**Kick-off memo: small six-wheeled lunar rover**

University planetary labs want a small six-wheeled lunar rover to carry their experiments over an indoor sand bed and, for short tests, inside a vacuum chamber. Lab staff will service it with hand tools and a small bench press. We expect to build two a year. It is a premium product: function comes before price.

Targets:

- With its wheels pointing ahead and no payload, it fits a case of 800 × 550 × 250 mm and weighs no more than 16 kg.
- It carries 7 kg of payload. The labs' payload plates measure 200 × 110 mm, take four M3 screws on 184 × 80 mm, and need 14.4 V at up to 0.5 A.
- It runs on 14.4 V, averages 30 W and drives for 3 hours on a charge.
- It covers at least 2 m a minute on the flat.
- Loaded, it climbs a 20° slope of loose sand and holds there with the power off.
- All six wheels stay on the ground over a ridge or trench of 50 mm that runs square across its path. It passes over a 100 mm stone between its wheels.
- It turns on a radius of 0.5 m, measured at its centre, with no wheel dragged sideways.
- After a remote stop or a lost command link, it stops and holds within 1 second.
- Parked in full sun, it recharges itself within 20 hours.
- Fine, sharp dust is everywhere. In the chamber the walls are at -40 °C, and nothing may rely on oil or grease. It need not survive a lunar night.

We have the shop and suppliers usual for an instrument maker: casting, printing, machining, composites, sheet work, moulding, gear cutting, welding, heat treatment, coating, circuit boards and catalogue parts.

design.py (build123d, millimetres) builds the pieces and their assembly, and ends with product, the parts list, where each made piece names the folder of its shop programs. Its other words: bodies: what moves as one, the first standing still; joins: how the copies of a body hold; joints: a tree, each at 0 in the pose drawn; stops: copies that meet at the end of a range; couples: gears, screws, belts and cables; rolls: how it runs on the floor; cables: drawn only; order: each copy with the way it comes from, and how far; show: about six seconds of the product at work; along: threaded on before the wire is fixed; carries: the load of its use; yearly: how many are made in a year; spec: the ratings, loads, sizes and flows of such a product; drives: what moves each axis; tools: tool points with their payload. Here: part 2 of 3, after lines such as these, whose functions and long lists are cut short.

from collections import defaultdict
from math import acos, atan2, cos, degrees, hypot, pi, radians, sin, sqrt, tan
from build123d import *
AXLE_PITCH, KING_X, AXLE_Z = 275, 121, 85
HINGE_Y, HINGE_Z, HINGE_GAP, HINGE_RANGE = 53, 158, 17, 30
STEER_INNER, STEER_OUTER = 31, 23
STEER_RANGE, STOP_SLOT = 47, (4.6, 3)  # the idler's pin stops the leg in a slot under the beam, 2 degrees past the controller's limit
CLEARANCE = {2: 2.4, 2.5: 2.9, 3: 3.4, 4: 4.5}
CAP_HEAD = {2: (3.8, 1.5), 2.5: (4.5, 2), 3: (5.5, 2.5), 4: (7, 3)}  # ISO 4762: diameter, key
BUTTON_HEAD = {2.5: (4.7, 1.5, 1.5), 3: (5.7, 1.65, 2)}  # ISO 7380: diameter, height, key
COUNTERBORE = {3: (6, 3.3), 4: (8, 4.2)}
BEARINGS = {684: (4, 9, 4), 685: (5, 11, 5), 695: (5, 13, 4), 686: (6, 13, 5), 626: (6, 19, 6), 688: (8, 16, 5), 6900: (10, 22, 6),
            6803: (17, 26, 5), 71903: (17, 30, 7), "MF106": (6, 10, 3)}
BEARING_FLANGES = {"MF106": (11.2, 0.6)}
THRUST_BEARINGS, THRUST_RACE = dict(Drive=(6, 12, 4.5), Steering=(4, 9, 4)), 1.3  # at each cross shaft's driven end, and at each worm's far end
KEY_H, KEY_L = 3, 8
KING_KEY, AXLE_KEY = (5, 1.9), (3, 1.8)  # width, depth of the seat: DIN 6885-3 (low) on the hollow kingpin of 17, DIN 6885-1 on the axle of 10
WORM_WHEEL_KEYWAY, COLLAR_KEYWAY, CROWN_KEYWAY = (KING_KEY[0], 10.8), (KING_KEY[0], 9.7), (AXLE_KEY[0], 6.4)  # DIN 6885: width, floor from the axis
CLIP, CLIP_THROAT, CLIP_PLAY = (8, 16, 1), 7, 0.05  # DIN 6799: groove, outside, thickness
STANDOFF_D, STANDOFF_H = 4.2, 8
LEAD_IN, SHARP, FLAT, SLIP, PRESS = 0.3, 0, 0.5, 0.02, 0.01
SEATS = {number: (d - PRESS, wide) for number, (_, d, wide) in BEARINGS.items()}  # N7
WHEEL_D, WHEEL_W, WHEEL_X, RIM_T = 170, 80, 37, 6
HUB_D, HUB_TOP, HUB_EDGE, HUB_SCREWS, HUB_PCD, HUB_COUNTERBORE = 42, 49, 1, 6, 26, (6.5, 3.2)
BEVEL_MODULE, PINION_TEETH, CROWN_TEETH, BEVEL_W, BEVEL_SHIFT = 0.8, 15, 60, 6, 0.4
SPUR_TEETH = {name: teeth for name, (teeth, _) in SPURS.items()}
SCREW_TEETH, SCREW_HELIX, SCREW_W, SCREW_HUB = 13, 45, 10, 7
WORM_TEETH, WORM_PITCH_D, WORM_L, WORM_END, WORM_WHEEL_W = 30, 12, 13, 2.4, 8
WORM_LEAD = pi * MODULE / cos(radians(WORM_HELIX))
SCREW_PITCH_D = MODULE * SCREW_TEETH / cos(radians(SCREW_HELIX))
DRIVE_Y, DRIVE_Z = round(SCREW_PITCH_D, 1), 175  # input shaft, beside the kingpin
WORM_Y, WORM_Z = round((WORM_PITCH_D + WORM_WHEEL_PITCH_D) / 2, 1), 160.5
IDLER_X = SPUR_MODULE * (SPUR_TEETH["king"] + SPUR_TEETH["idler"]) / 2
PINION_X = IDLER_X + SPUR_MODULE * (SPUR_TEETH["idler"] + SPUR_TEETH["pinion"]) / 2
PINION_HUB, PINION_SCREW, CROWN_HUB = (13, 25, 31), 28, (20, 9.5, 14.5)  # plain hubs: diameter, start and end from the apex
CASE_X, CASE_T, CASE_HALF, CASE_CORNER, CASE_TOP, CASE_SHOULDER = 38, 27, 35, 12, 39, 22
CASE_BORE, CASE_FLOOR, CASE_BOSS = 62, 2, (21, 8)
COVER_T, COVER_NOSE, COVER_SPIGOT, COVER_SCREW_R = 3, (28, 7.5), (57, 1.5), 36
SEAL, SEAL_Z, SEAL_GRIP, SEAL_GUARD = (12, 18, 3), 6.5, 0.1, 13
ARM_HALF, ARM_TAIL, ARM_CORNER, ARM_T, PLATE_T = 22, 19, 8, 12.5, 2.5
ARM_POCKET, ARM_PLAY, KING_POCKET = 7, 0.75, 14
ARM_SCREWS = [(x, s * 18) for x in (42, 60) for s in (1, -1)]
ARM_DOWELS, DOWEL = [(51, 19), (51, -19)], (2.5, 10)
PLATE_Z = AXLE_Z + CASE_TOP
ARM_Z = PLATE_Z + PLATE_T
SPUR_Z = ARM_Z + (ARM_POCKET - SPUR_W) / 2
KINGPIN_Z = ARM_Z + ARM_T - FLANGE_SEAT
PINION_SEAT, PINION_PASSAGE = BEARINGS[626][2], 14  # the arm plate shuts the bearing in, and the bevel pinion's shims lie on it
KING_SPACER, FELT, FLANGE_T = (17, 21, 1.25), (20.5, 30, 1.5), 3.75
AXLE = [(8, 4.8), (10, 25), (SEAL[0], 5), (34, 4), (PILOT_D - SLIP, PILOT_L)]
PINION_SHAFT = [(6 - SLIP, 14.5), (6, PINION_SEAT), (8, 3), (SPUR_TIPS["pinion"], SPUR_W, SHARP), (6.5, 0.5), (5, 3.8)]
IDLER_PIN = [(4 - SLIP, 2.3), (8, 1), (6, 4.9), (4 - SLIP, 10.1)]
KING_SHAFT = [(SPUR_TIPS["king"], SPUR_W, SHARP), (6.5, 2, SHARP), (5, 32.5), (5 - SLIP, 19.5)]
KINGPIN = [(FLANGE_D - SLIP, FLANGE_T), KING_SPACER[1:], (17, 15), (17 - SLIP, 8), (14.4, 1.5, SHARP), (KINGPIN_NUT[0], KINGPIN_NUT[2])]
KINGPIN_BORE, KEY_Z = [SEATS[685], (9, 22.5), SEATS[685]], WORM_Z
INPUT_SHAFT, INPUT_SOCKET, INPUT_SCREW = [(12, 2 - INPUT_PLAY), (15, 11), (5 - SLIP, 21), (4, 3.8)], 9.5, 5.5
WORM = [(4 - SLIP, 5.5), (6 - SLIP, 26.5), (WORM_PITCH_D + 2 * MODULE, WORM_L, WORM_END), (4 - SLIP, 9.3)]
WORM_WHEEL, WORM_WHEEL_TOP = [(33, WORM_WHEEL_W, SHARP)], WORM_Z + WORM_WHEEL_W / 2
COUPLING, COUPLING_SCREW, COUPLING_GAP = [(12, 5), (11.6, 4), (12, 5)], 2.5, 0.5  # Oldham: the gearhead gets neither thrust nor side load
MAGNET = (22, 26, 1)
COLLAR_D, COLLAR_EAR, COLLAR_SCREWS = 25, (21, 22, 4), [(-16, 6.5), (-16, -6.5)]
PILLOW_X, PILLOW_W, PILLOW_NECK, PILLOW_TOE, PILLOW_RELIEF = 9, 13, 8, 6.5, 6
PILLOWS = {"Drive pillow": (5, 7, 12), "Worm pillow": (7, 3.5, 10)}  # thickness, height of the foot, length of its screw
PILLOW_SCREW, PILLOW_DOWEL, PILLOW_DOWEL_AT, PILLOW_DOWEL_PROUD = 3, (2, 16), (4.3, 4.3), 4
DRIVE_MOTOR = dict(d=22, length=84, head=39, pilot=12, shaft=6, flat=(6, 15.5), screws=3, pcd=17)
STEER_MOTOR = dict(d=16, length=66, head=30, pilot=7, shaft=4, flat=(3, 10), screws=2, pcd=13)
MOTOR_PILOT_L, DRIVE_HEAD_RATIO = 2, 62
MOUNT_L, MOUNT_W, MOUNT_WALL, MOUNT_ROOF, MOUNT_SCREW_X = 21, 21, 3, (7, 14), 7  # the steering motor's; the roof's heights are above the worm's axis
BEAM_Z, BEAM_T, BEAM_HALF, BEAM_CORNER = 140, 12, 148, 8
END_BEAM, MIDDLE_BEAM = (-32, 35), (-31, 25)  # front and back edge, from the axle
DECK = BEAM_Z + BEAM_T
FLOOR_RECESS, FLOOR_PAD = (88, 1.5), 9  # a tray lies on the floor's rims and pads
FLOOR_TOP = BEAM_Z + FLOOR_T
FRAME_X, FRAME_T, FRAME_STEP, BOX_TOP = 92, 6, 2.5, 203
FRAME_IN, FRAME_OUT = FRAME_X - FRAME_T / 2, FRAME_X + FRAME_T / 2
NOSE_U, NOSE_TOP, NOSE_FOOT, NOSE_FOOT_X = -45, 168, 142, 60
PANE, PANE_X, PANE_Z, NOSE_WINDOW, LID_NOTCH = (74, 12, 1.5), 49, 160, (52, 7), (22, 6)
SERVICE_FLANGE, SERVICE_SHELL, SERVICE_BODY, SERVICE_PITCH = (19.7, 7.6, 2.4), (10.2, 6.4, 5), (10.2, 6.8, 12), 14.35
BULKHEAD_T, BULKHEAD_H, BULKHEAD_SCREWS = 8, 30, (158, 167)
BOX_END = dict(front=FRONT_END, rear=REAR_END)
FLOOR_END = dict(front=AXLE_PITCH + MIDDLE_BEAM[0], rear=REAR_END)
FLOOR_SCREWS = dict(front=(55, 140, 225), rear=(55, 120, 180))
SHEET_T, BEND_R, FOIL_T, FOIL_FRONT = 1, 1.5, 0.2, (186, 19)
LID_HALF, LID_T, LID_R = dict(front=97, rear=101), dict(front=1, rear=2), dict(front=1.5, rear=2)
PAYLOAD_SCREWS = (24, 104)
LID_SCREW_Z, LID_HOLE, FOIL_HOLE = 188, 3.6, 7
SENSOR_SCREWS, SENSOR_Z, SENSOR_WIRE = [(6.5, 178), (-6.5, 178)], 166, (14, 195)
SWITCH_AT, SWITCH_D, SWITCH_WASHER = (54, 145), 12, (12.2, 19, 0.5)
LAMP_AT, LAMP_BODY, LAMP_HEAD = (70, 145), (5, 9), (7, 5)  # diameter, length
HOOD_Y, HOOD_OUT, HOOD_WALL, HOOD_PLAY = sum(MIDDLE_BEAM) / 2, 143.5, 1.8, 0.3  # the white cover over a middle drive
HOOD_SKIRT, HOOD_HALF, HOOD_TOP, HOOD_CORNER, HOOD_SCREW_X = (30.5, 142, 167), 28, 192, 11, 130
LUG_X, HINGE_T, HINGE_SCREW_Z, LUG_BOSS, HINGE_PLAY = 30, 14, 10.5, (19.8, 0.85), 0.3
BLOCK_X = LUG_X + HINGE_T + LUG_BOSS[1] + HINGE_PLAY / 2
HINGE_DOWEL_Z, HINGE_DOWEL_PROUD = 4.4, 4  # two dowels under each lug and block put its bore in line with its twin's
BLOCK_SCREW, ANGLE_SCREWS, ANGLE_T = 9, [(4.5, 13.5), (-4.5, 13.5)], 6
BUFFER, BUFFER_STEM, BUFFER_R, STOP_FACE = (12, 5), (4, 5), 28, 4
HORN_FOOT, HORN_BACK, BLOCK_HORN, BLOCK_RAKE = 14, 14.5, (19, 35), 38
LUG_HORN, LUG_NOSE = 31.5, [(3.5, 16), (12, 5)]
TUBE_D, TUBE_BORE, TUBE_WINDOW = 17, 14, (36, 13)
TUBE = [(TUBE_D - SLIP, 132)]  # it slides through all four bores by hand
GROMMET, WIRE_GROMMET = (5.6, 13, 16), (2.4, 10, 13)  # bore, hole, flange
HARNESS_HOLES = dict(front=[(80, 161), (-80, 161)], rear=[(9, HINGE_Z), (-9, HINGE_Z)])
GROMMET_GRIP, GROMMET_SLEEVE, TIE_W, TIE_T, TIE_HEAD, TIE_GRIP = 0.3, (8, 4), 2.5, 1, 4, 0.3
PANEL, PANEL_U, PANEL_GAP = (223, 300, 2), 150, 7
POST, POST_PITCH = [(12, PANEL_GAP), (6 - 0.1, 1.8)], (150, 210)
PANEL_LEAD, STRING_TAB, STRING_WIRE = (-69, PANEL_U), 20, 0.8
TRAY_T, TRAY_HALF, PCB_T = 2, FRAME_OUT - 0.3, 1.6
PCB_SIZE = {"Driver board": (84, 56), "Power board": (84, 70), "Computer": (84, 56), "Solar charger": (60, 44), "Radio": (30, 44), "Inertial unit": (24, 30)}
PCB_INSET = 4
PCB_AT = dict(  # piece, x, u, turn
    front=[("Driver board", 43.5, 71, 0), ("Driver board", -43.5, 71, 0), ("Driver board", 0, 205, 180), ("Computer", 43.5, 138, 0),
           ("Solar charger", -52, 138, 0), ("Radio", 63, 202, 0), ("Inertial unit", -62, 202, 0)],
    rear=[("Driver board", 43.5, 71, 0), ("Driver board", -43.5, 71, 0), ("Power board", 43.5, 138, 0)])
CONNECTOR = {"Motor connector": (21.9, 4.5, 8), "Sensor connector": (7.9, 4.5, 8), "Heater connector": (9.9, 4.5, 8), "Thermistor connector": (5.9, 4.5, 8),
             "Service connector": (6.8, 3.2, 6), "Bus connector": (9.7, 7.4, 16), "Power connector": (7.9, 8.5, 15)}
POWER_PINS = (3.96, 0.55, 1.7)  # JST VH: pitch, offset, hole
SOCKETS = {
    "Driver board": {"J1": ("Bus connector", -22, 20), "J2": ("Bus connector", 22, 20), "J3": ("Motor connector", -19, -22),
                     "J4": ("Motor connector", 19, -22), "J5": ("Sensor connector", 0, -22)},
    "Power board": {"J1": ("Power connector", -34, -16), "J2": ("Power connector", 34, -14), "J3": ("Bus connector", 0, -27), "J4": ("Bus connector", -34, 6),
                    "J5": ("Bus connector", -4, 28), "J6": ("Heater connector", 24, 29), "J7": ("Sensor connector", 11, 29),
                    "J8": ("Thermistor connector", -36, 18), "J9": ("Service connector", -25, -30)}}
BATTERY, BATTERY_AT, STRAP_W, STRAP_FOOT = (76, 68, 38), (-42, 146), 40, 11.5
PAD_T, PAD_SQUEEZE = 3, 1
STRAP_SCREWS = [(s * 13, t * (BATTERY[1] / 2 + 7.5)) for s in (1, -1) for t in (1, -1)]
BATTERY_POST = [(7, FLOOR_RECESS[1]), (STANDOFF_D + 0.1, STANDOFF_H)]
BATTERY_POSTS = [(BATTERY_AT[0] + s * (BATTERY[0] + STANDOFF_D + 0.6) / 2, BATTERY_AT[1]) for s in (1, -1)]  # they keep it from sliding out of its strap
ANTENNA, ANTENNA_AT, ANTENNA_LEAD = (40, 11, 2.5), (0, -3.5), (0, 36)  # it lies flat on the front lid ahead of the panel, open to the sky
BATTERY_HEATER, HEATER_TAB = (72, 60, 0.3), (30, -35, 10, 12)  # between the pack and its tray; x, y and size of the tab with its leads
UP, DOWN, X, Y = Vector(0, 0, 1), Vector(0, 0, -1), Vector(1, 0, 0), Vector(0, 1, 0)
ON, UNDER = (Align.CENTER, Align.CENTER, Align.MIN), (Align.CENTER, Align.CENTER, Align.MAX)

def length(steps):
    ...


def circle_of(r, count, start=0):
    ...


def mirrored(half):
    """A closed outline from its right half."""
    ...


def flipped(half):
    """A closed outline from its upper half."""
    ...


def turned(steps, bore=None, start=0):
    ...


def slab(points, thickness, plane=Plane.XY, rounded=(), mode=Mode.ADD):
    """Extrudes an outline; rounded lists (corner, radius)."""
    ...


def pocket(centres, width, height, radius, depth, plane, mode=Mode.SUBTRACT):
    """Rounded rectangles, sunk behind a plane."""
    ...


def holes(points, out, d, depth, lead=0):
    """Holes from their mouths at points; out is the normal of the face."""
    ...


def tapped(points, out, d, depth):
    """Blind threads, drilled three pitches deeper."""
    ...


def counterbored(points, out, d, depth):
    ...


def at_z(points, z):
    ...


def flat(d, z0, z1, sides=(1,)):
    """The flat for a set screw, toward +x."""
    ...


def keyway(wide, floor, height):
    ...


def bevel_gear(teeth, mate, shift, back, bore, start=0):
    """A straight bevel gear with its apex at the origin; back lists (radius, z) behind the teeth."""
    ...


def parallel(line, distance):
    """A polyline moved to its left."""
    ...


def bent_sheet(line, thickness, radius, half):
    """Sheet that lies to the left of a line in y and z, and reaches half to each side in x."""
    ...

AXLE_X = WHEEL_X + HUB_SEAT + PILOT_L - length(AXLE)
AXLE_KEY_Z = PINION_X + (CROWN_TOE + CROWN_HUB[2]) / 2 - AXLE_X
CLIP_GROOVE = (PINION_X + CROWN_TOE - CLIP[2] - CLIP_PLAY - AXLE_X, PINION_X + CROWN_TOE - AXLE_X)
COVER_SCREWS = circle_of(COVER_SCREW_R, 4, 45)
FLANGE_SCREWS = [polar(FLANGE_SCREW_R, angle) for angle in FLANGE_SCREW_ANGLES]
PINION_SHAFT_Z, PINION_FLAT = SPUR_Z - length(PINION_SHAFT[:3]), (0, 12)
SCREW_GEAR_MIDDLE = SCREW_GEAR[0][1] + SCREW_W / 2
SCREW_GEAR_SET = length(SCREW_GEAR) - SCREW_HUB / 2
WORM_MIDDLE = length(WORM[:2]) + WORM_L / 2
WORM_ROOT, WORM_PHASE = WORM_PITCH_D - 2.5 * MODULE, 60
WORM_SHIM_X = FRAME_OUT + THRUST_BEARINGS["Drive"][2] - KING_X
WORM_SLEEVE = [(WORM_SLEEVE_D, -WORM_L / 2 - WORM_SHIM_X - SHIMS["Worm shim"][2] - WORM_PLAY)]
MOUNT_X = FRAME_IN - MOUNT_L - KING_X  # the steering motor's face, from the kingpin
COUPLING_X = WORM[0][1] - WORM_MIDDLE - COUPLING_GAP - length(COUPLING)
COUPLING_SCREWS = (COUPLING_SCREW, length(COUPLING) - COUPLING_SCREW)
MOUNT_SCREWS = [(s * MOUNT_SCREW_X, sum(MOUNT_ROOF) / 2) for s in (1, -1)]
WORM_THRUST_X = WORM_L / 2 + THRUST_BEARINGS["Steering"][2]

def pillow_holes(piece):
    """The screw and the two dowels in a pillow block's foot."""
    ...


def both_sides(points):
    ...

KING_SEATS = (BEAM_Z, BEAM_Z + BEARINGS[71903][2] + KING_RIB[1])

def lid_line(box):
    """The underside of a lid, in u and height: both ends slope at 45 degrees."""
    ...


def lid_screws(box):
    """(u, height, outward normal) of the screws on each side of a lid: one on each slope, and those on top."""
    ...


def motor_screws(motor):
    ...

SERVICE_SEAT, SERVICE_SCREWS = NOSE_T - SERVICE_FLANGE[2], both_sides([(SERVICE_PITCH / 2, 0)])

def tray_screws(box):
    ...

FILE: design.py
def bulkhead(box, screw_x):
    """y is the height above the hinge, z points toward the hinge."""
    with BuildPart() as wall:
        Box(2 * FRAME_OUT, BULKHEAD_H, BULKHEAD_T, align=ON)
        holes(both_sides([(FRAME_X, z - HINGE_Z, BULKHEAD_T) for z in BULKHEAD_SCREWS]), UP, CLEARANCE[3], BULKHEAD_T)
        counterbored(both_sides([(screw_x, s * HINGE_SCREW_Z, 0) for s in (1, -1)]), DOWN, 4, BULKHEAD_T)
        holes(both_sides([(screw_x, s * HINGE_DOWEL_Z, BULKHEAD_T) for s in (1, -1)]), UP, DOWEL[0], BULKHEAD_T, LEAD_IN)
        holes([(x, z - HINGE_Z, 0) for x, z in HARNESS_HOLES[box]], DOWN, GROMMET[1], BULKHEAD_T)
    return wall.part


def make_front_bulkhead():
    return bulkhead("front", BLOCK_X + BLOCK_SCREW)


def make_rear_bulkhead():
    return bulkhead("rear", LUG_X + HINGE_T / 2)


HORN_HEEL = [(-HINGE_GAP, HORN_FOOT), (-HORN_BACK, HORN_FOOT + HINGE_GAP - HORN_BACK)]  # the horns stand clear of the lids' edges
BUFFERS = [(-STOP_FACE - BUFFER[1], s * BUFFER_R, LUG_X + HINGE_T / 2 - BLOCK_X) for s in (1, -1)]


def hinge_base(z):
    """Two threads and two dowel holes in the face that stands on a bulkhead."""
    tapped([(-HINGE_GAP, s * HINGE_SCREW_Z, z) for s in (1, -1)], -X, 4, 7.3)
    holes([(-HINGE_GAP, s * HINGE_DOWEL_Z, z) for s in (1, -1)], -X, DOWEL[0], HINGE_DOWEL_PROUD + 0.5, LEAD_IN)


def make_hinge_block():
    """z runs outward along the hinge; the base faces -x. Its two horns reach inward, in front of the lug's."""
    r, a, (root, tip) = BULKHEAD_H / 2, radians(BLOCK_RAKE), BLOCK_HORN
    nose, thick = (r / cos(a), 0), HORN_BACK + BUFFERS[0][0]
    with BuildPart() as block:
        slab(flipped([*HORN_HEEL, (-HORN_BACK, tip), ((r - tip * sin(a)) / cos(a), tip), nose]), HINGE_T,
             rounded=[(nose, r), *[(p, 5.2) for p in flipped(HORN_HEEL[1:])]])
        with Locations(*flipped([(thick / 2 - HORN_BACK, (root + tip) / 2)])):
            Box(thick, tip - root, BLOCK_X - LUG_X, align=UNDER)
        holes(BUFFERS, X, BUFFER_STEM[0], thick)
        holes([(0, 0, 0)], DOWN, *SEATS[6803], LEAD_IN)
        holes([(0, 0, 0)], DOWN, 22, HINGE_T)
        hinge_base(BLOCK_SCREW)
        tapped(at_z(ANGLE_SCREWS, HINGE_T), UP, 2, 5)
    return block.part


def make_hinge_lug():
    """The faces of its two horns lean back by the hinge's range, and so land flat on the buffers."""
    a, top = radians(HINGE_RANGE), LUG_NOSE[0][1]
    on_face = lambda y: ((STOP_FACE - y * sin(a)) / cos(a), y)
    with BuildPart() as lug:
        slab(flipped([*HORN_HEEL, (-HORN_BACK, LUG_HORN), on_face(LUG_HORN), on_face(top), *LUG_NOSE]), HINGE_T,
             rounded=[(p, 3.2) for p in flipped([HORN_HEEL[1], on_face(top)])])
        Cylinder(LUG_BOSS[0] / 2, HINGE_T + LUG_BOSS[1], align=ON)
        chamfer(lug.edges().group_by(Axis.Z)[-1], LEAD_IN)
        holes([(0, 0, 0)], DOWN, TUBE_D + SLIP, HINGE_T + LUG_BOSS[1], LEAD_IN)
        hinge_base(HINGE_T / 2)
        holes([(0, top, HINGE_T / 2)], Y, 4, top)
    return lug.part


def make_hinge_tube():
    with BuildPart() as tube:
        turned(TUBE, [(TUBE_BORE, length(TUBE))], -length(TUBE) / 2)
        with BuildSketch(Plane.YZ):
            SlotOverall(*TUBE_WINDOW, rotation=90)
        extrude(amount=TUBE_D, mode=Mode.SUBTRACT)
    return tube.part


POSTS = [(s * POST_PITCH[0] / 2, PANEL_U + t * POST_PITCH[1] / 2) for s in (1, -1) for t in (1, -1)]


def lid_holes(box, lift, screw):
    """(mouth, outward normal, diameter) of each hole in a lid, or in the foil that lies lift above its underside."""
    found = [(Vector(s * FRAME_X, u, z) + out * lift, out, screw) for u, z, out in lid_screws(box) for s in (1, -1)]
    if box == "front":
        top = [(p, LID_HOLE) for p in POSTS] + [(p, WIRE_GROMMET[1]) for p in (PANEL_LEAD, ANTENNA_LEAD)]
    else:
        top = [(SWITCH_AT, SWITCH_D + 0.3), (LAMP_AT, LAMP_BODY[0] + 0.2)]
        top += [(p, LID_HOLE) for p in both_sides([(FRAME_X, u) for u in PAYLOAD_SCREWS]) if screw == LID_HOLE]  # the blanket stays whole there
    return found + [(Vector(*p, BOX_TOP + lift), UP, d) for p, d in top]


def lid_skin(box, lift, thickness, screw):
    line = parallel(lid_line(box), lift)
    with BuildPart() as skin:
        bent_sheet(line, thickness, LID_R[box] + lift, LID_HALF[box])
        for mouth, out, d in lid_holes(box, lift + thickness, screw):
            holes([mouth], out, d, thickness)
        with Locations(Plane((0, *line[0]), X, UP - Y)):
            Box(LID_NOTCH[0], 2 * LID_NOTCH[1], thickness, align=ON, mode=Mode.SUBTRACT)
    return skin.part


def make_front_lid():
    return lid_skin("front", 0, LID_T["front"], LID_HOLE)


def make_rear_lid():
    """It is the payload's deck."""
    return lid_skin("rear", 0, LID_T["rear"], LID_HOLE)


def make_rear_blanket():
    return lid_skin("rear", LID_T["rear"], FOIL_T, FOIL_HOLE)


def slope_length(k):
    a, b = lid_line("front")[k:k + 2]
    return round(hypot(b[0] - a[0], b[1] - a[1]) - 1)


def make_nose_foil():
    """y runs up the slope."""
    half, long, screw = LID_HALF["front"], slope_length(0), (LID_SCREW_Z - NOSE_TOP) / sin(radians(45))
    with BuildPart() as foil:
        slab(mirrored([(LID_NOTCH[0] / 2, LID_NOTCH[1]), (LID_NOTCH[0] / 2, 0), (half, 0), (half, long)]), FOIL_T)
        holes(both_sides([(FRAME_X, screw, FOIL_T)]), UP, FOIL_HOLE, FOIL_T)
    return foil.part


def make_tail_foil():
    """y runs up the front lid's inner slope."""
    half, screw = LID_HALF["front"], (LID_SCREW_Z - lid_line("front")[3][1]) / sin(radians(45))
    with BuildPart() as foil:
        slab(mirrored([(half, 0), (half, slope_length(2))]), FOIL_T)
        holes(both_sides([(FRAME_X, screw, FOIL_T)]), UP, FOIL_HOLE, FOIL_T)
    return foil.part


def make_top_foil():
    """Shields the front lid from the hot panel above it"""
    half, start, end = LID_HALF["front"], PANEL_U - PANEL[1] / 2 + PANEL_GAP, lid_line("front")[2][0] - 1
    with BuildPart() as foil:
        slab(mirrored([(half, start), (half, end)]), FOIL_T)
        holes(at_z([*POSTS, PANEL_LEAD, ANTENNA_LEAD], FOIL_T), UP, WIRE_GROMMET[2] + 1, FOIL_T)
    return foil.part


def belly_foil(box):
    """Covers floor and beams from below, between the rows of screws; holes clear the tips of the tray's screws"""
    with BuildPart() as foil:
        slab(mirrored([(FLOOR_RECESS[0], END_BEAM[0] + 0.5), (FLOOR_RECESS[0], BOX_END[box] - 0.5)]), FOIL_T)
        holes(at_z(tray_screws(box), FOIL_T), UP, CLEARANCE[4], FOIL_T)
    return foil.part


def make_front_belly_foil():
    return belly_foil("front")


def make_rear_belly_foil():
    return belly_foil("rear")


def side_foil(box):
    """x is u and y the height. It leaves the corner drives bare."""
    lid, start = parallel(lid_line(box), -0.3), END_BEAM[1]
    low, high = FLOOR_TOP + 0.3, DECK + 0.3
    bottom = [(FLOOR_END[box] - 0.3, low), (FLOOR_END[box] - 0.3, high), (lid[3][0], high)] if box == "front" else [(lid[3][0], low)]
    with BuildPart() as foil:
        slab([(start + 0.3, low), *bottom, lid[3], lid[2], (FOIL_FRONT[1], lid[2][1]), (start + 0.3, FOIL_FRONT[0])], FOIL_T)
        if box == "front":
            holes([(AXLE_PITCH - DRIVE_Y, DRIVE_Z, FOIL_T)], UP, DRIVE_MOTOR["d"] + 1, FOIL_T)
    return foil.part


def make_front_side_foil():
    return side_foil("front")


def make_rear_side_foil():
    return side_foil("rear")


HOOD_X = FRAME_OUT + FOIL_T + 0.2


def make_gear_hood():
    """x runs outward from the box. It sits astride the middle beam."""
    skirt, hem, ledge = HOOD_SKIRT
    long, inner, clear = HOOD_OUT - HOOD_X, HOOD_HALF - HOOD_WALL, (MIDDLE_BEAM[1] - MIDDLE_BEAM[0] + HOOD_PLAY) / 2
    crown = [(HOOD_HALF, HOOD_TOP - HOOD_CORNER), (HOOD_HALF - HOOD_CORNER, HOOD_TOP)]
    room = [(inner, HOOD_TOP - HOOD_CORNER - 0.7), (HOOD_HALF - HOOD_CORNER - 0.7, HOOD_TOP - HOOD_WALL)]
    with BuildPart() as hood:
        slab(mirrored([(skirt, hem), (skirt, ledge), (HOOD_HALF, ledge + 1.5), *crown]), long, Plane.YZ, [(p, 5) for p in both_sides(crown)])
        fillet([e for e in hood.edges().group_by(Axis.X)[-1] if e.bounding_box().min.Z > ledge + 1], 1.2)
        slab(mirrored([(clear, hem), (clear, DECK)]), long, Plane.YZ, mode=Mode.SUBTRACT)
        slab(mirrored([(inner, DECK), *room]), long - HOOD_WALL, Plane.YZ, [(p, 3) for p in both_sides(room)], Mode.SUBTRACT)
        holes([(HOOD_SCREW_X - HOOD_X, skirt, BEAM_Z + BEAM_T / 2)], Y, CLEARANCE[2.5], 2 * skirt)
    return hood.part


# ================================================================ panel and electronics
def make_panel_plate():
    with BuildPart() as plate:
        Box(*PANEL, align=ON)
        holes([(x, u - PANEL_U, PANEL[2]) for x, u in POSTS], UP, 6, PANEL[2])
        holes([(PANEL_LEAD[0], PANEL_LEAD[1] - PANEL_U, PANEL[2])], UP, 3, PANEL[2])
    return plate.part


def make_panel_post():
    with BuildPart() as post:
        turned(POST)
        holes([(0, 0, 0)], DOWN, 3, length(POST))
    return post.part


def pcb_holes(piece):
    x, y = (size / 2 - PCB_INSET for size in PCB_SIZE[piece])
    return [(x, y), (-x, -y)] + [(-x, y), (x, -y)] * (x > 20)


def standoffs(box):
    return [tuple((Pos(x, u) * Rot(0, 0, turn) * Pos(*p)).position)[:2] for piece, x, u, turn in PCB_AT[box] for p in pcb_holes(piece)]


def tray(box):
    """Carries heat between boards, heater and frames; notches in its edges pass the floor's screws."""
    start, end = END_BEAM[1] + FRAME_STEP, FLOOR_END[box] - FRAME_STEP
    with BuildPart() as plate:
        pocket([(0, (start + end) / 2)], 2 * TRAY_HALF, end - start, 4, TRAY_T, Plane.XY.offset(TRAY_T), Mode.ADD)
        holes(at_z(tray_screws(box), TRAY_T), UP, CLEARANCE[3], TRAY_T)
        holes(at_z(standoffs(box) + BATTERY_POSTS * (box == "rear"), TRAY_T), UP, STANDOFF_D, TRAY_T)
        with BuildSketch():
            with Locations(*both_sides([(TRAY_HALF, u) for u in FLOOR_SCREWS[box]])):
                SlotCenterToCenter(2 * (TRAY_HALF - FRAME_X), LID_HOLE)
        extrude(amount=TRAY_T, mode=Mode.SUBTRACT)
    return plate.part


def make_front_tray():
    return tray("front")


def make_rear_tray():
    return tray("rear")


STRAP_LEG, STRAP_H = BATTERY[1] / 2 + 0.5, BATTERY_HEATER[2] + BATTERY[2] + PAD_T - PAD_SQUEEZE
STRAP_LINE = [(-STRAP_LEG - STRAP_FOOT, 0), (-STRAP_LEG, 0), (-STRAP_LEG, STRAP_H), (STRAP_LEG, STRAP_H), (STRAP_LEG, 0), (STRAP_LEG + STRAP_FOOT, 0)]


def make_battery_strap():
    with BuildPart() as strap:
        bent_sheet(STRAP_LINE, SHEET_T, BEND_R, STRAP_W / 2)
        holes(at_z(STRAP_SCREWS, SHEET_T), UP, LID_HOLE, SHEET_T)
    return strap.part


def make_battery_pad():
    """The strap squeezes it onto the battery."""
    with BuildPart() as pad:
        Box(STRAP_W, BATTERY[1] - 10, PAD_T, align=ON)
    return pad.part


def pcb(piece, chips=()):
    """A board, with blocks (x, y, length, width, height) on it if it is a bought module."""
    with BuildPart() as board:
        pocket([(0, 0)], *PCB_SIZE[piece], 2, PCB_T, Plane.XY.offset(PCB_T), Mode.ADD)
        holes(at_z(pcb_holes(piece), PCB_T), UP, 3.2, PCB_T)
        for x, y, *size in chips:
            with Locations((x, y, PCB_T)):
                Box(*size, align=ON)
    return board.part


def make_driver_board():
    return pcb("Driver board")


def make_power_board():
    pitch, aside, d = POWER_PINS
    with BuildPart() as board:
        add(pcb("Power board"))
        holes([(x + s * pitch / 2, y + aside, PCB_T) for kind, x, y in SOCKETS["Power board"].values() if kind == "Power connector" for s in (1, -1)], UP, d, PCB_T)
    return board.part


# ================================================================ bought parts
MODULE_PLUG_H = 8


def make_computer():
    return pcb("Computer", [(4, 0, 30, 24, 10), (0, 22, 60, 6, MODULE_PLUG_H), (0, -22, 60, 6, MODULE_PLUG_H), (-34, 0, 8, 24, MODULE_PLUG_H)])


def make_solar_charger():
    return pcb("Solar charger", [(0, 0, 14, 14, MODULE_PLUG_H), (-17, 0, 9, 12, MODULE_PLUG_H), (17, 0, 9, 12, MODULE_PLUG_H), (0, -15, 12, 9, MODULE_PLUG_H)])


def make_radio():
    return pcb("Radio", [(0, 2, 20, 22, 4), (3, -16, 12, 5, MODULE_PLUG_H), (-6, 17, 5, 5, MODULE_PLUG_H)])


def make_inertial_unit():
    return pcb("Inertial unit", [(0, 0, 14, 12, MODULE_PLUG_H)])


def make_connector(piece):
    """A keyed header with its latched plug in it."""
    long, wide, high = CONNECTOR[piece]
    with BuildPart() as connector:
        Box(long, wide, high - 2, align=ON)
        Box(long - 1.6, wide - 1, high, align=ON)
        with Locations((0, wide / 2, high / 3)):
            Box(3, 1.2, high / 2, align=ON)
    return connector.part


def make_block(size, radius=0):
    with BuildPart() as block:
        Box(*size, align=ON)
        if radius:
            fillet(block.edges().filter_by(Axis.Z), radius)
    return block.part


def make_ring(bore, d, high, start=0):
    with BuildPart() as ring:
        turned([(d, high, SHARP)], [(bore, high, SHARP)], start)
    return ring.part


def key_socket(top, key, depth):
    with BuildSketch(Plane.XY.offset(top)) as hexagon:
        RegularPolygon(key / 2, 6, major_radius=False)
    extrude(hexagon.sketch, -depth, mode=Mode.SUBTRACT)


def make_cap_screw(d, long):
    with BuildPart() as screw:
        Cylinder(d / 2, long, align=UNDER)
        Cylinder(CAP_HEAD[d][0] / 2, d, align=ON)
        key_socket(d, CAP_HEAD[d][1], 0.55 * d)
    return screw.part


def make_button_screw(d, long):
    head, high, key = BUTTON_HEAD[d]
    with BuildPart() as screw:
        with BuildSketch(Plane.XZ):
            Polygon((0, -long), (d / 2, -long), (d / 2, 0), (head / 2, 0), (head / 2, 0.3), (0.4 * head, 0.6 * high), (0.22 * head, high), (0, high), align=None)
        revolve(axis=Axis.Z)
        key_socket(high, key, 0.6 * high)
    return screw.part


def make_set_screw(d, long):
    with BuildPart() as screw:
        turned([(d, long)], start=-long)
        key_socket(0, d / 2, 0.4 * long)
    return screw.part


def make_dowel(d, long):
    with BuildPart() as dowel:
        turned([(d, long)])
    return dowel.part


def make_clip():
    groove, d, thick = CLIP
    with BuildPart() as clip:
        with BuildSketch():
            Circle(d / 2)
            Circle(groove / 2, mode=Mode.SUBTRACT)
            Rectangle(d, CLIP_THROAT, align=(Align.MIN, Align.CENTER), mode=Mode.SUBTRACT)
        extrude(amount=thick)
    return clip.part


def make_coupling():
    r = COUPLING[0][0] / 2
    with BuildPart() as coupling:
        turned(COUPLING, [(STEER_MOTOR["shaft"], length(COUPLING))])
        holes([(r, 0, z) for z in COUPLING_SCREWS], X, 3, r)
    return coupling.part


def make_lip_seal():
    """A cup whose thin lip rubs on the axle."""
    lip, rim, wide = SEAL[0] / 2 - SEAL_GRIP, SEAL[1] / 2 + 2 * SLIP, SEAL[2]
    with BuildPart() as seal:
        with BuildSketch(Plane.XZ):
            Polygon((lip + 0.4, 0), (rim, 0), (rim, wide), (rim - 0.8, wide), (rim - 0.8, 0.8), (lip + 0.8, 0.8), (lip + 0.5, wide), (lip, wide), align=None)
        revolve(axis=Axis.Z)
    return seal.part


def make_bearing(number, inner):
    bore, outside, wide = BEARINGS[number]
    race = round(bore + 0.32 * (outside - bore), 1)
    with BuildPart() as ring:
        if inner:
            turned([(race, wide, SHARP)], [(bore, wide)])
        else:
            flange = [BEARING_FLANGES[number]] if number in BEARING_FLANGES else []
            turned([*flange, (outside, wide - length(flange))], [(race + 0.3, wide, SHARP)])
    return ring.part


def make_thrust_bearing(kind, turning):
    """The race that stands still, or the balls with the race that turns."""
    bore, outside, high = THRUST_BEARINGS[kind]
    return make_ring(bore, outside - 0.2, high - THRUST_RACE, THRUST_RACE) if turning else make_ring(bore + 0.2, outside - SLIP, THRUST_RACE)


def make_cable_tie():
    """It squeezes a grommet's sleeve onto the harness, as its strain relief."""
    r = GROMMET_SLEEVE[0] / 2 - TIE_GRIP
    with BuildPart() as tie:
        with BuildSketch():
            Circle(r + TIE_T)
            with Locations((0, r)):
                Rectangle(TIE_HEAD, TIE_HEAD, align=(Align.CENTER, Align.MIN))
            Circle(r, mode=Mode.SUBTRACT)
        extrude(amount=TIE_W)
    return tie.part


def make_bevel_pinion():
    d, start, end = PINION_HUB
    with BuildPart() as gear:
        bevel_gear(PINION_TEETH, CROWN_TEETH, BEVEL_SHIFT, [(d / 2, start), (d / 2, end)], PINION_SHAFT[1][0])
        holes([(d / 2, 0, PINION_SCREW)], X, 4, d / 2)
    return gear.part

def make_bevel_gear():
    d, start, end = CROWN_HUB
    with BuildPart() as gear:
        bevel_gear(CROWN_TEETH, PINION_TEETH, -BEVEL_SHIFT, [(d / 2, start), (d / 2, end)], AXLE[1][0], start=180 / CROWN_TEETH)
        keyway(*CROWN_KEYWAY, end)
    return gear.part


def make_key(wide):
    with BuildPart() as key:
        with BuildSketch(Plane.YZ):
            SlotOverall(KEY_L, wide, rotation=90)
        extrude(amount=KEY_H)
    return key.part


def make_nut(d, flats, high, corners=None):
    with BuildPart() as nut:
        with BuildSketch():
            RegularPolygon(flats / 2, 6, major_radius=False)
            if corners:
                Circle(corners / 2, mode=Mode.INTERSECT)
            Circle(d / 2, mode=Mode.SUBTRACT)
        extrude(amount=high)
    return nut.part


def make_buffer():
    """z = 0 is the underside of its head."""
    with BuildPart() as buffer:
        turned([(BUFFER_STEM[0] + GROMMET_GRIP, BUFFER_STEM[1]), BUFFER], start=-BUFFER_STEM[1])
    return buffer.part


def make_battery_post():
    """Its head is shut in between the tray and the floor."""
    with BuildPart() as post:
        turned(BATTERY_POST, start=-BATTERY_POST[0][1])
    return post.part


def make_battery_heater():
    x, y, *tab = HEATER_TAB
    with BuildPart() as film:
        Box(*BATTERY_HEATER, align=ON)
        with Locations((x, y, 0)):
            Box(*tab, BATTERY_HEATER[2], align=ON)
    return film.part


def make_motor(motor):
    """Planetary head, brushless motor (with its brake, on a wheel drive) and Hall sensor cap; the mounting face is z = 0."""
    d, long, head = motor["d"], motor["length"], motor["head"]
    with BuildPart() as case:
        turned([(d - 1, 8), (d - 0.4, long - head - 8), (d, head), (motor["pilot"] - SLIP, MOTOR_PILOT_L)], start=-long)
        holes([(0, 0, MOTOR_PILOT_L)], UP, motor["shaft"] + 0.1, 12)
        holes(at_z(motor_screws(motor), 0), UP, 2, 5)
    return case.part


def make_motor_output(motor):
    with BuildPart() as shaft:
        turned([(motor["shaft"] - SLIP, motor["flat"][1] + 9.9)], start=-9.9)
        flat(motor["shaft"] - SLIP, *motor["flat"])
    return shaft.part


def make_home_sensor():
    """x runs outward from the frame, over the ring magnet on the worm wheel, whose field gives the leg's angle at all times."""
    with BuildPart() as sensor:
        with Locations((0, 0, SENSOR_Z)):
            Box(10, 10, 8, align=(Align.MIN, Align.CENTER, Align.MIN))
            Box(KING_X - FRAME_OUT - MAGNET[0] / 2 - 0.5, 4, 3, align=(Align.MIN, Align.CENTER, Align.MIN))
        with Locations((0, 0, SENSOR_SCREWS[0][1])):
            Box(2, 18, 8, align=(Align.MIN, Align.CENTER, Align.CENTER))
        holes([(2, u, z) for u, z in SENSOR_SCREWS], X, CLEARANCE[2], 2)
    return sensor.part


def make_angle_sensor():
    with BuildPart() as stator:
        Cylinder(13, ANGLE_T, align=ON)
        Box(14, HINGE_GAP - 0.5, 2, align=(Align.CENTER, Align.MIN, Align.MIN))
        holes(at_z(ANGLE_SCREWS, ANGLE_T), UP, 4.4, ANGLE_T - 2)
        holes(at_z(ANGLE_SCREWS, ANGLE_T), UP, CLEARANCE[2], ANGLE_T)
        holes([(0, 0, ANGLE_T)], UP, 20.4, ANGLE_T)
    return stator.part


def make_grommet(size, wall, sleeve=()):
    bore, hole, flange = size
    steps = [*sleeve, (flange, 1), (hole + GROMMET_GRIP, wall), (flange, 1)]
    with BuildPart() as grommet:
        turned(steps, [(bore, length(steps))], wall + 1 - length(steps))
    return grommet.part


def make_service_socket():
    """z = 0 is the back of its flange."""
    front = SERVICE_FLANGE[2] + SERVICE_SHELL[2]
    with BuildPart() as socket:
        for (long, wide, high), radius, top in ((SERVICE_BODY, 1.5, 0), (SERVICE_FLANGE, 1, SERVICE_FLANGE[2]), (SERVICE_SHELL, 2.5, front)):
            pocket([(0, 0)], long, wide, radius, high, Plane.XY.offset(top), Mode.ADD)
        pocket([(0, 0)], 8.5, 4.7, 1.7, SERVICE_SHELL[2] - 0.3, Plane.XY.offset(front))
        holes(at_z(SERVICE_SCREWS, SERVICE_FLANGE[2]), UP, CLEARANCE[2], SERVICE_FLANGE[2])
    return socket.part


SWITCH_BODY, SWITCH_BUSH, SWITCH_NUT, LEVER_L, LEVER_THROW = (16, 26, 16), 8, (14, 2.5), 17, 12


def make_switch():
    """z = 0 is the underside of the lid."""
    with BuildPart() as switch:
        Box(*SWITCH_BODY, align=UNDER)
        Cylinder(SWITCH_D / 2, SWITCH_BUSH, align=ON)
        with Locations((0, 0, SWITCH_BUSH - 2)):
            Sphere(3.55, mode=Mode.SUBTRACT)
    return switch.part


def make_switch_lever():
    with BuildPart() as lever:
        Sphere(3.5)
        Cone(1.2, 2.2, LEVER_L - 2, align=ON)
        with Locations((0, 0, LEVER_L - 2)):
            Sphere(2.3)
    return lever.part


def make_pilot_lamp():
    """z = 0 is the underside of its head."""
    with BuildPart() as lamp:
        Cylinder(LAMP_BODY[0] / 2, LAMP_BODY[1], align=UNDER)
        Cylinder(LAMP_HEAD[0] / 2, LAMP_HEAD[1], align=ON)
        fillet(lamp.edges().group_by(Axis.Z)[-1], LAMP_HEAD[1] / 2)
    return lamp.part


# ================================================================ where everything goes
PLACES, BODIES = defaultdict(list), {"front body": [], "rear body": []}
JOINS, JOINTS, COUPLES, DRIVES, WHEELS, CABLES, STOPS, SLEEVES = [], [], [], [], [], [], [], []
ALONG_X = Rot(0, 90, 0)
STATIONS = {  # body, side, axle, side of the kingpin on which its input shaft lies, steering angle
    "front left": ("front", 1, -1, 1, STEER_INNER), "front right": ("front", -1, -1, -1, STEER_OUTER),
    "middle left": ("front", 1, 0, -1, None), "middle right": ("front", -1, 0, 1, None),
    "rear left": ("rear", 1, 1, -1, -STEER_INNER), "rear right": ("rear", -1, 1, 1, -STEER_OUTER)}


def point(frame, *p):
    return list((frame * Pos(*p)).position)


def way(frame, direction):
    return list((frame * Pos(Vector(direction))).position - frame.position)


BOX = dict(front=Pos(0, -AXLE_PITCH, 0), rear=Pos(0, AXLE_PITCH, 0) * Rot(0, 0, 180))


def station_frame(name):
    """On a kingpin's axis, with x outward."""
    _, side, axle, _, _ = STATIONS[name]
    return Pos(side * KING_X, axle * AXLE_PITCH, 0) * Rot(0, 0, 90 - 90 * side)


def copy(piece, place, body, *held):
    """Records a copy; held lists (other copy, kind of join)."""
    PLACES[piece].append(place)
    name = f"{piece}-{len(PLACES[piece])}"
    BODIES.setdefault(body, []).append(name)
    JOINS.extend([name, other, how] for other, how in held)
    return name


def put(what, frame, direction, travel=40, **more):
    return {"put": [what] if isinstance(what, str) else list(what), "from": way(frame, direction), "travel": travel, **more}


def group(name, steps, frame, direction, travel=80, **more):
    return [{"group": name, "steps": steps}, put("@" + name, frame, direction, travel, **more)]


def screws(piece, frame, points, out, body, travel=25):
    """Puts screws whose heads bear at points, from the side out."""
    return put([copy(piece, frame * Plane(p, z_dir=out).location, body) for p in points], frame, out, travel)


def set_screw(size, long, shaft, d, z, body, sunk=1):
    """A set screw on the flat of a shaft of diameter d."""
    return screws(f"Set screw M{size}x{long}", shaft, [(d / 2 - FLAT + long, 0, z)], X, body, long + sunk)


def bearing(number, place, shaft, shaft_body, housing, housing_body):
    """With no shaft or no housing named, that ring is a sliding fit."""
    return [copy(f"Bearing {number} inner", place, shaft_body, *[(shaft, "press")] * bool(shaft)),
            copy(f"Bearing {number} outer", place, housing_body, *[(housing, "press")] * bool(housing))]


def hinge(name, on, frame, at, axis, **more):
    JOINTS.append({"name": name, "type": "hinge", "on": on, "moves": more.pop("moves", name), "at": point(frame, *at), "axis": way(frame, axis), **more})


def couple(follows, drive, ratio, *between):
    COUPLES.append({"follows": follows, "drive": drive, "ratio": ratio, "between": list(between)})


def build_leg(name, leg, body):
    """Kingpin, arm, gear case and the gears in them. Gives the steps, the kingpin, the king shaft and the idler's pin."""
    wheel, pinion, idler, king = (f"{name} {part}" for part in ("wheel", "pinion shaft", "idler", "king shaft"))
    on_axle = lambda x: leg * Pos(x, 0, AXLE_Z) * ALONG_X
    square = lambda x: leg * Plane((x, 0, AXLE_Z), Y, X).location
    cover_x, apex = CASE_X + CASE_T, leg * Pos(PINION_X, 0, AXLE_Z)

    case = copy("Gear case", square(CASE_X), body)
    cover = copy("Case cover", square(cover_x), body)
    axle = copy("Axle", on_axle(AXLE_X), wheel)
    crown = copy("Bevel gear", on_axle(PINION_X), wheel)
    hub = [{"put": [cover]},
           put(copy("Lip seal", on_axle(cover_x + SEAL_Z), body, (cover, "press")), leg, -X),
           put(bearing(6900, on_axle(cover_x), axle, wheel, cover, body), leg, -X),
           put(axle, leg, X, 50), put(copy("Crown shim", on_axle(PINION_X + CROWN_HUB[2]), wheel), leg, -X),
           put(copy("Axle key", on_axle(AXLE_X + AXLE_KEY_Z) * Pos(AXLE[1][0] / 2 - AXLE_KEY[1], 0, 0), wheel, (axle, "press")), leg, DOWN, 10),
           put(crown, leg, -X), put(copy("Axle clip", on_axle(AXLE_X + CLIP_GROOVE[1] - CLIP[2]), wheel, (axle, "snap")), leg, UP, 13),
           put(bearing(688, on_axle(CASE_X + CASE_BOSS[1] - BEARINGS[688][2]), axle, wheel, None, body), leg, -X)]

    shaft = copy("Pinion shaft", leg * Pos(PINION_X, 0, PINION_SHAFT_Z), pinion)
    bevel, shim = copy("Bevel pinion", apex, pinion), copy("Pinion shim", apex * Pos(0, 0, PINION_HUB[2]), pinion)
    plate = copy("Arm plate", leg * Pos(0, 0, PLATE_Z), body)
    pin = copy("Idler pin", leg * Pos(IDLER_X, 0, ARM_Z - IDLER_PIN[0][1]), body)
    gear = copy("Idler", leg * Pos(IDLER_X, 0, SPUR_Z) * Rot(0, 0, 180 / SPUR_TEETH["idler"]), idler)
    arm = copy("Arm", leg * Pos(0, 0, ARM_Z), body)
    kingpin = copy("Kingpin", leg * Pos(0, 0, KINGPIN_Z), body)
    king_shaft = copy("King shaft", leg * Pos(0, 0, SPUR_Z), king)
    idler_steps = [{"put": [gear]}, put(bearing(686, leg * Pos(IDLER_X, 0, ARM_Z + IDLER_PIN[1][1]), pin, body, gear, idler), leg, DOWN), put(pin, leg, DOWN)]
    # The lower 685 is pressed on the king shaft, and then by its outer ring into the kingpin. The upper one is pressed by both rings at once,
    # while the shaft's pinion and the kingpin's flange stand on a stepped anvil
    king_steps = [{"put": [king_shaft]}, put(bearing(685, leg * Pos(0, 0, KINGPIN_Z), king_shaft, king, kingpin, body), leg, UP, 60)]
    arm_steps = [{"put": [kingpin]},
                 *group(f"{king} with its bearing", king_steps, leg, DOWN, 70),
                 put(bearing(685, leg * Pos(0, 0, KINGPIN_Z + length(KINGPIN_BORE[:2])), king_shaft, king, kingpin, body), leg, UP),
                 put(arm, leg, DOWN)]
    pinion_steps = [{"put": [shaft]}, put(bearing(695, leg * Pos(PINION_X, 0, ARM_Z + ARM_POCKET), shaft, pinion, None, body), leg, UP)]
    steps = [{"put": [case]},
             put(bearing(626, leg * Pos(PINION_X, 0, PLATE_Z - PINION_SEAT), shaft, pinion, case, body), leg, UP),
             put([copy("Dowel", leg * Pos(*p, PLATE_Z - 4), body, (case, "press")) for p in ARM_DOWELS], leg, UP),
             put(plate, leg, UP), *[{"put": [part], "path": [way(leg, DOWN * 4), way(leg, X * 30)]} for part in (shim, bevel)],
             *group(f"{pinion} with its bearing", pinion_steps, leg, UP, 40),
             set_screw(4, 4, apex, PINION_SHAFT[0][0], PINION_SCREW, pinion),
             *group(f"{name} hub", hub, leg, X, 40),
             screws("Button screw M3x8", square(cover_x), at_z(COVER_SCREWS, COVER_T), UP, body),
             *group(f"{name} idler gear", idler_steps, leg, UP, 30),
             *group(f"{name} arm", arm_steps, leg, UP, 30),
             screws("Cap screw M3x18", leg, at_z(ARM_SCREWS, ARM_Z + ARM_T - COUNTERBORE[3][1]), UP, body),
             screws("Button screw M3x14", leg, at_z(FLANGE_SCREWS, PLATE_Z), DOWN, body)]

    hinge(wheel, body, leg, (WHEEL_X + WHEEL_W / 2, 0, AXLE_Z), X)
    for joint, x in ((pinion, PINION_X), (idler, IDLER_X), (king, 0)):
        hinge(joint, body, leg, (x, 0, SPUR_Z), UP)
    couple(pinion, wheel, -CROWN_TEETH / PINION_TEETH, bevel, crown)
    couple(idler, pinion, -SPUR_TEETH["pinion"] / SPUR_TEETH["idler"], gear, shaft)
    couple(king, idler, -SPUR_TEETH["idler"] / SPUR_TEETH["king"], king_shaft, gear)
    return steps, kingpin, king_shaft, pin


def fit_motor(piece, motor, station, at, wall, screw_l, turn, body, shaft_body):
    """A gearmotor with its face on the inside of a wall. Gives the steps and its two parts."""
    face = station * Plane(at, Y, X).location
    parts = [copy(piece, face, body), copy(f"{piece} output", shaft_frame(station, *at, turn), shaft_body)]
    return [put(parts, station, -X, 18), screws(f"Cap screw M2x{screw_l}", face, at_z(motor_screws(motor), wall), UP, body)], parts


def shaft_frame(station, x, y, z, turn):
    """z outward along a cross shaft; its flat looks up when turn is 0."""
    return station * Plane((x, y, z), UP, X).location * Rot(0, 0, turn)


def fit_thrust_bearing(kind, station, x, y, z, body, shaft_body, facing=1):
    """Over a cross shaft."""
    place = shaft_frame(station, x, y, z, 0) * Rot(90 - 90 * facing, 0, 0)
    return put([copy(f"{kind} thrust race", place, body), copy(f"{kind} thrust ring", place, shaft_body)], station, X, 20)


def fit_pillow(piece, station, y, shaft_body, body, beam):
    """The worm's block slides onto its shaft, the drive's over the bearing on its shaft; two dowels then locate it on the beam and take the thrust, and a screw holds it down."""
    (thick, foot, screw_l), (screw, dowels), place = PILLOWS[piece], pillow_holes(piece), station * Pos(PILLOW_X, y, DECK)
    block = copy(piece, place, body)
    if piece == "Worm pillow":
        rings = bearing(684, shaft_frame(station, PILLOW_X + thick - BEARINGS[684][2], y, WORM_Z, 0), None, shaft_body, block, body)
        steps = group(f"{block} with its bearing", [{"put": [block]}, put(rings, station, X)], station, X, 8)
    else:
        steps = [put(block, station, X, 8)]
    return [*steps,
            put([copy("Pillow dowel", place * Pos(*p, foot + PILLOW_DOWEL_PROUD - PILLOW_DOWEL[1]), body, (beam, "press")) for p in dowels], station, UP),
            screws(f"Cap screw M3x{screw_l}", place, at_z(screw, foot), UP, body)]


def nearest(angle, pitch):
    return (angle + pitch / 2) % pitch - pitch / 2


def fit_worm(station, y, turn, worm_body, body, beam, frame):
    """Gives the steps that put bearing, motor and coupling on the frame, those that add the worm, the motor's two parts, and the worm."""
    along = lambda x, angle=0: shaft_frame(station, x, y, WORM_Z, angle)
    face, hubs = station * Plane((MOUNT_X, y, WORM_Z), Y, X).location, along(COUPLING_X, nearest(turn, 180))
    worm = copy("Worm", along(-WORM_MIDDLE, turn), worm_body)
    fitting, motor = fit_motor("Steering motor", STEER_MOTOR, station, (MOUNT_X, y, WORM_Z), MOUNT_WALL, 6, nearest(turn, 180), body, worm_body)
    on_motor, on_worm = (set_screw(3, 4, hubs, WORM[0][0], z, worm_body, sunk=10) for z in COUPLING_SCREWS)
    mounted = [{"put": [copy("Motor mount", face, body)]}, *fitting, put(copy("Coupling", hubs, worm_body), station, X, 20), on_motor]
    inside = [put(bearing("MF106", along(FRAME_IN - BEARING_FLANGES["MF106"][1] - KING_X), None, worm_body, frame, body), station, -X, 10),
              *group(f"{motor[0]} on its mount", mounted, station, -X, 18),
              screws("Button screw M3x12", face, at_z(MOUNT_SCREWS, MOUNT_L + FRAME_T), UP, body)]
    sleeved = [{"put": [worm]}, put(copy("Worm sleeve", along(-WORM_L / 2 - length(WORM_SLEEVE)), worm_body), station, -X)]
    thrust = fit_thrust_bearing("Drive", station, FRAME_OUT - KING_X, y, WORM_Z, body, worm_body)["put"]
    outside = [{"put": thrust, "path": [way(station, X * 3), way(station, UP * 45)]},
               put(copy("Worm shim", along(WORM_SHIM_X), worm_body), station, UP),
               *group(f"{worm} with its sleeve", sleeved, station, X, 30, lead=WORM_LEAD, at=point(along(0), 0, 0, 0)),
               fit_thrust_bearing("Steering", station, WORM_THRUST_X, y, WORM_Z, body, worm_body, facing=-1),
               *fit_pillow("Worm pillow", station, y, worm_body, body, beam), on_worm]
    return inside, outside, motor, worm


def build_station(name, beam, frame):
    """All that belongs to one wheel. Gives the steps for the frame, for the leg and for the wheel."""
    box, side, axle, e, steer = STATIONS[name]
    station, chassis = station_frame(name), f"{box} body"
    leg, body = station * Rot(0, 0, steer or 0), f"{name} leg" if axle else chassis
    steering, worm_body, input_body, king, wheel = (f"{name} {part}" for part in ("steering", "worm", "input shaft", "king shaft", "wheel"))
    ends = [s * STEER_RANGE - steer for s in (-1, 1) if axle]
    if axle:
        hinge(steering, chassis, station, (0, 0, DECK), UP, moves=body, range=ends)
    leg_steps, kingpin, king_shaft, stop_pin = build_leg(name, leg, body)
    STOPS.extend({"joint": steering, "at": end, "between": [stop_pin, beam]} for end in ends)

    input_turn = nearest(e * ((steer or 0) - 90 * e) + 90 * e + 180 / SCREW_TEETH, 360 / SCREW_TEETH)
    motors, drive = fit_motor("Drive motor", DRIVE_MOTOR, station, (FRAME_IN - KING_X, e * DRIVE_Y, DRIVE_Z), FRAME_T, 10, input_turn, chassis, input_body)
    steps, wheel_z = [], WORM_WHEEL_TOP - WORM_WHEEL_W
    if axle:
        lower, upper = (bearing(71903, station * Pos(0, 0, z), kingpin, body, beam, chassis) for z in KING_SEATS)
        steps += [put(lower, station, DOWN), put(copy("Kingpin spacer", leg * Pos(0, 0, KING_SEATS[1] - KING_SPACER[2]), body), leg, UP), put(upper, station, UP)]
        leg_steps.append(put(copy("Felt ring", leg * Pos(0, 0, BEAM_Z - FELT[2]), body), leg, UP, 60))
    steps += group(f"{name} leg unit", leg_steps, station, DOWN, 60)
    if axle:
        steps += [put(copy(piece, leg * Pos(0, 0, wheel_z - KING_SPACER[2]), body), leg, UP) for piece in ("Kingpin spacer", "Felt ring")]
    steps.append(put(copy("Key", leg * Pos(KINGPIN[2][0] / 2 - KING_KEY[1], 0, KEY_Z), body, (kingpin, "press")), leg, X, 10))
    if axle:
        worm_wheel = copy("Worm wheel", leg * Pos(0, 0, wheel_z), body)
        steps.append(put(worm_wheel, leg, UP))
    else:
        steps += [put(copy("Lock collar", leg * Pos(0, 0, DECK), body), leg, UP), screws("Button screw M3x10", leg, at_z(COLLAR_SCREWS, DECK + COLLAR_EAR[2]), UP, body)]
    steps.append(put(copy("Kingpin nut", leg * Pos(0, 0, WORM_WHEEL_TOP), body, (kingpin, "glue")), leg, UP))  # thread locker

    if axle:
        worm_turn = nearest(-e * WORM_TEETH * (steer + 90 * e) + 90 * e - WORM_PHASE, 360)
        inside, outside, steer_motor, worm = fit_worm(station, -e * WORM_Y, worm_turn, worm_body, chassis, beam, frame)
        motors += inside
        sensor = station * Pos(FRAME_OUT - KING_X, 0, 0)
        steps += [put(copy("Magnet", leg * Pos(0, 0, WORM_WHEEL_TOP), body, (worm_wheel, "glue")), leg, UP), *outside,
                  put(copy("Home sensor", sensor, chassis), station, UP),
                  screws("Cap screw M2x6", sensor, [(2, u, z) for u, z in SENSOR_SCREWS], X, chassis, 8)]
        hinge(worm_body, chassis, station, (0, -e * WORM_Y, WORM_Z), X)
        couple(worm_body, steering, -e * WORM_TEETH, worm, worm_wheel)
        # 157 x 30 to 1, the worm at 31 % (26 % when worn), seals and felts 0.1 N m: the head needs 0.45 of its 0.5 N m, and gives 0.65 at the driver's current limit.
        DRIVES.append({"joint": steering, "by": steer_motor, "rated": 3.4, "peak": 5, "speed": 10})

    socket = shaft_frame(station, PILLOW_X - length(INPUT_SHAFT[:3]), e * DRIVE_Y, DRIVE_Z, input_turn)
    lying = shaft_frame(station, SCREW_GEAR_MIDDLE, e * DRIVE_Y, DRIVE_Z, input_turn) * Rot(180, 0, 0)
    upright = leg * Pos(0, 0, DRIVE_Z - SCREW_GEAR_MIDDLE)
    shaft, driver, driven = copy("Input shaft", socket, input_body), copy("Screw gear", lying, input_body), copy("Bronze screw gear", upright, king)
    race_x = FRAME_IN + MOTOR_PILOT_L - KING_X
    input_steps = [{"put": [shaft]}, put(driver, station, X), set_screw(4, 5, lying, INPUT_SHAFT[2][0], SCREW_GEAR_SET, input_body),
                   put(bearing(684, shaft_frame(station, PILLOW_X, e * DRIVE_Y, DRIVE_Z, 0), shaft, input_body, None, chassis), station, X)]
    steps += [fit_thrust_bearing("Drive", station, race_x, e * DRIVE_Y, DRIVE_Z, chassis, input_body),
              put(copy("Worm shim", shaft_frame(station, race_x + THRUST_BEARINGS["Drive"][2], e * DRIVE_Y, DRIVE_Z, 0), input_body), station, X, 20),
              *group(f"{input_body} with its gear and bearing", input_steps, station, X, 40),
              set_screw(4, 5, socket, DRIVE_MOTOR["shaft"], INPUT_SCREW, input_body),
              *fit_pillow("Drive pillow", station, e * DRIVE_Y, input_body, chassis, beam),
              put(driven, station, UP, 25, lead=pi * SCREW_PITCH_D / tan(radians(SCREW_HELIX)), at=point(station, 0, 0, DRIVE_Z)),
              set_screw(4, 5, upright, KING_SHAFT[-1][0], SCREW_GEAR_SET, king)]
    hinge(input_body, chassis, station, (0, e * DRIVE_Y, DRIVE_Z), X)
    couple(input_body, king, e, driver, driven)
    # 62 x 20 to 1, the leg's gears at 62 % (50 % when worn): the head needs 0.25 of its 0.4 N m, and gives 0.5 at the driver's current limit.
    # The motor's brake of 10 mN m holds 12 N m at the wheel.
    DRIVES.append({"joint": wheel, "by": drive, "rated": 2.5, "peak": 5, "speed": 27, "brake": True, **({"with": steering} if axle else {})})

    last = []
    if not axle:
        hood = station * Pos(HOOD_X - KING_X, side * HOOD_Y, 0)
        last += [put(copy("Gear hood", hood, chassis), station, X, 60)]
        last += [screws("Button screw M2.5x6", hood, [(HOOD_SCREW_X - HOOD_X, s * HOOD_SKIRT[0], BEAM_Z + BEAM_T / 2)], Y * s, chassis, 10) for s in (1, -1)]
    hub = leg * Pos(WHEEL_X, 0, AXLE_Z) * ALONG_X
    drum = copy("Wheel", hub, wheel)
    last += [put(drum, leg, X, 50), screws("Cap screw M3x6", hub, at_z(circle_of(HUB_PCD / 2, HUB_SCREWS), HUB_TOP - HUB_COUNTERBORE[1]), UP, wheel)]
    WHEELS.append([wheel, drum])
    return motors, steps, last


def build_hinge():
    """Gives the steps that put each bulkhead on its own box, and those that then join the boxes with the cross tube."""
    front, rear = (BOX[box] * Pos(0, BOX_END[box] + BULKHEAD_T + HINGE_GAP, HINGE_Z) for box in BOX_END)
    tube = copy("Hinge tube", rear * Plane((0, 0, 0), -Y, X).location, "rear body")
    walls, grips = {}, []
    for box, frame, piece, x, screw in (("front", front, "Hinge block", BLOCK_X, BLOCK_SCREW), ("rear", rear, "Hinge lug", LUG_X, HINGE_T / 2)):
        body, inside = f"{box} body", -HINGE_GAP - BULKHEAD_T
        wall = frame * Plane((0, inside, 0), -X, Y).location
        plate = copy(f"{box.capitalize()} bulkhead", wall, body)
        spots = both_sides([(x + screw, t * HINGE_DOWEL_Z, BULKHEAD_T + HINGE_DOWEL_PROUD - DOWEL[1]) for t in (1, -1)])
        steps = [{"put": [plate]}, put([copy("Dowel", wall * Pos(*p), body, (plate, "press")) for p in spots], frame, Y, 15)]
        SLEEVES.extend((copy("Grommet", place, body, (plate, "press")), place, body) for place in [wall * Pos(hx, z - HINGE_Z, 0) for hx, z in HARNESS_HOLES[box]])
        for s in (1, -1):
            seat = frame * Plane((s * x, 0, 0), Y, X * s).location
            block = copy(piece, seat, body)
            if box == "rear":
                steps.append(put(block, frame, Y))
                grips.append(screws("Set screw M4x6", seat, [(0, TUBE[0][0] / 2 + 6, HINGE_T / 2)], Y, body))
                continue
            buffers = [copy("Buffer", seat * Plane(p, z_dir=X).location, body, (block, "press")) for p in BUFFERS]
            parts = [{"put": [block]}, put(bearing(6803, seat, None, "rear body", block, body), seat, DOWN, 25), put(buffers, seat, X, 10)]
            if s > 0:
                face = seat * Pos(0, 0, HINGE_T)
                sensor = [copy("Angle sensor", face, body), copy("Angle sensor ring", face, "rear body", (tube, "glue"))]
                parts += [put(sensor, face, UP, 20), screws("Cap screw M2x6", face, at_z(ANGLE_SCREWS, 2), UP, body)]
                STOPS.extend({"joint": "pitch", "at": t * HINGE_RANGE, "between": ["Hinge lug-2", buffer]} for t, buffer in zip((1, -1), buffers))
            steps += group(f"{block} complete", parts, frame, Y, 30)
        steps.append(screws("Cap screw M4x10", frame, both_sides([(x + screw, inside + COUNTERBORE[4][1], t * HINGE_SCREW_Z) for t in (1, -1)]), -Y, body))
        walls[box] = [*group(f"{box} wall", steps, frame, Y, 40),
                      screws("Cap screw M3x14", frame, both_sides([(FRAME_X, -HINGE_GAP, z - HINGE_Z) for z in BULKHEAD_SCREWS]), Y, body, 16)]
    hinge("pitch", "front body", front, (0, 0, 0), X, moves="rear body", range=[-HINGE_RANGE, HINGE_RANGE], holds_by="load", lifted=True)
    return walls, [put(tube, front, -X, 140), *grips]
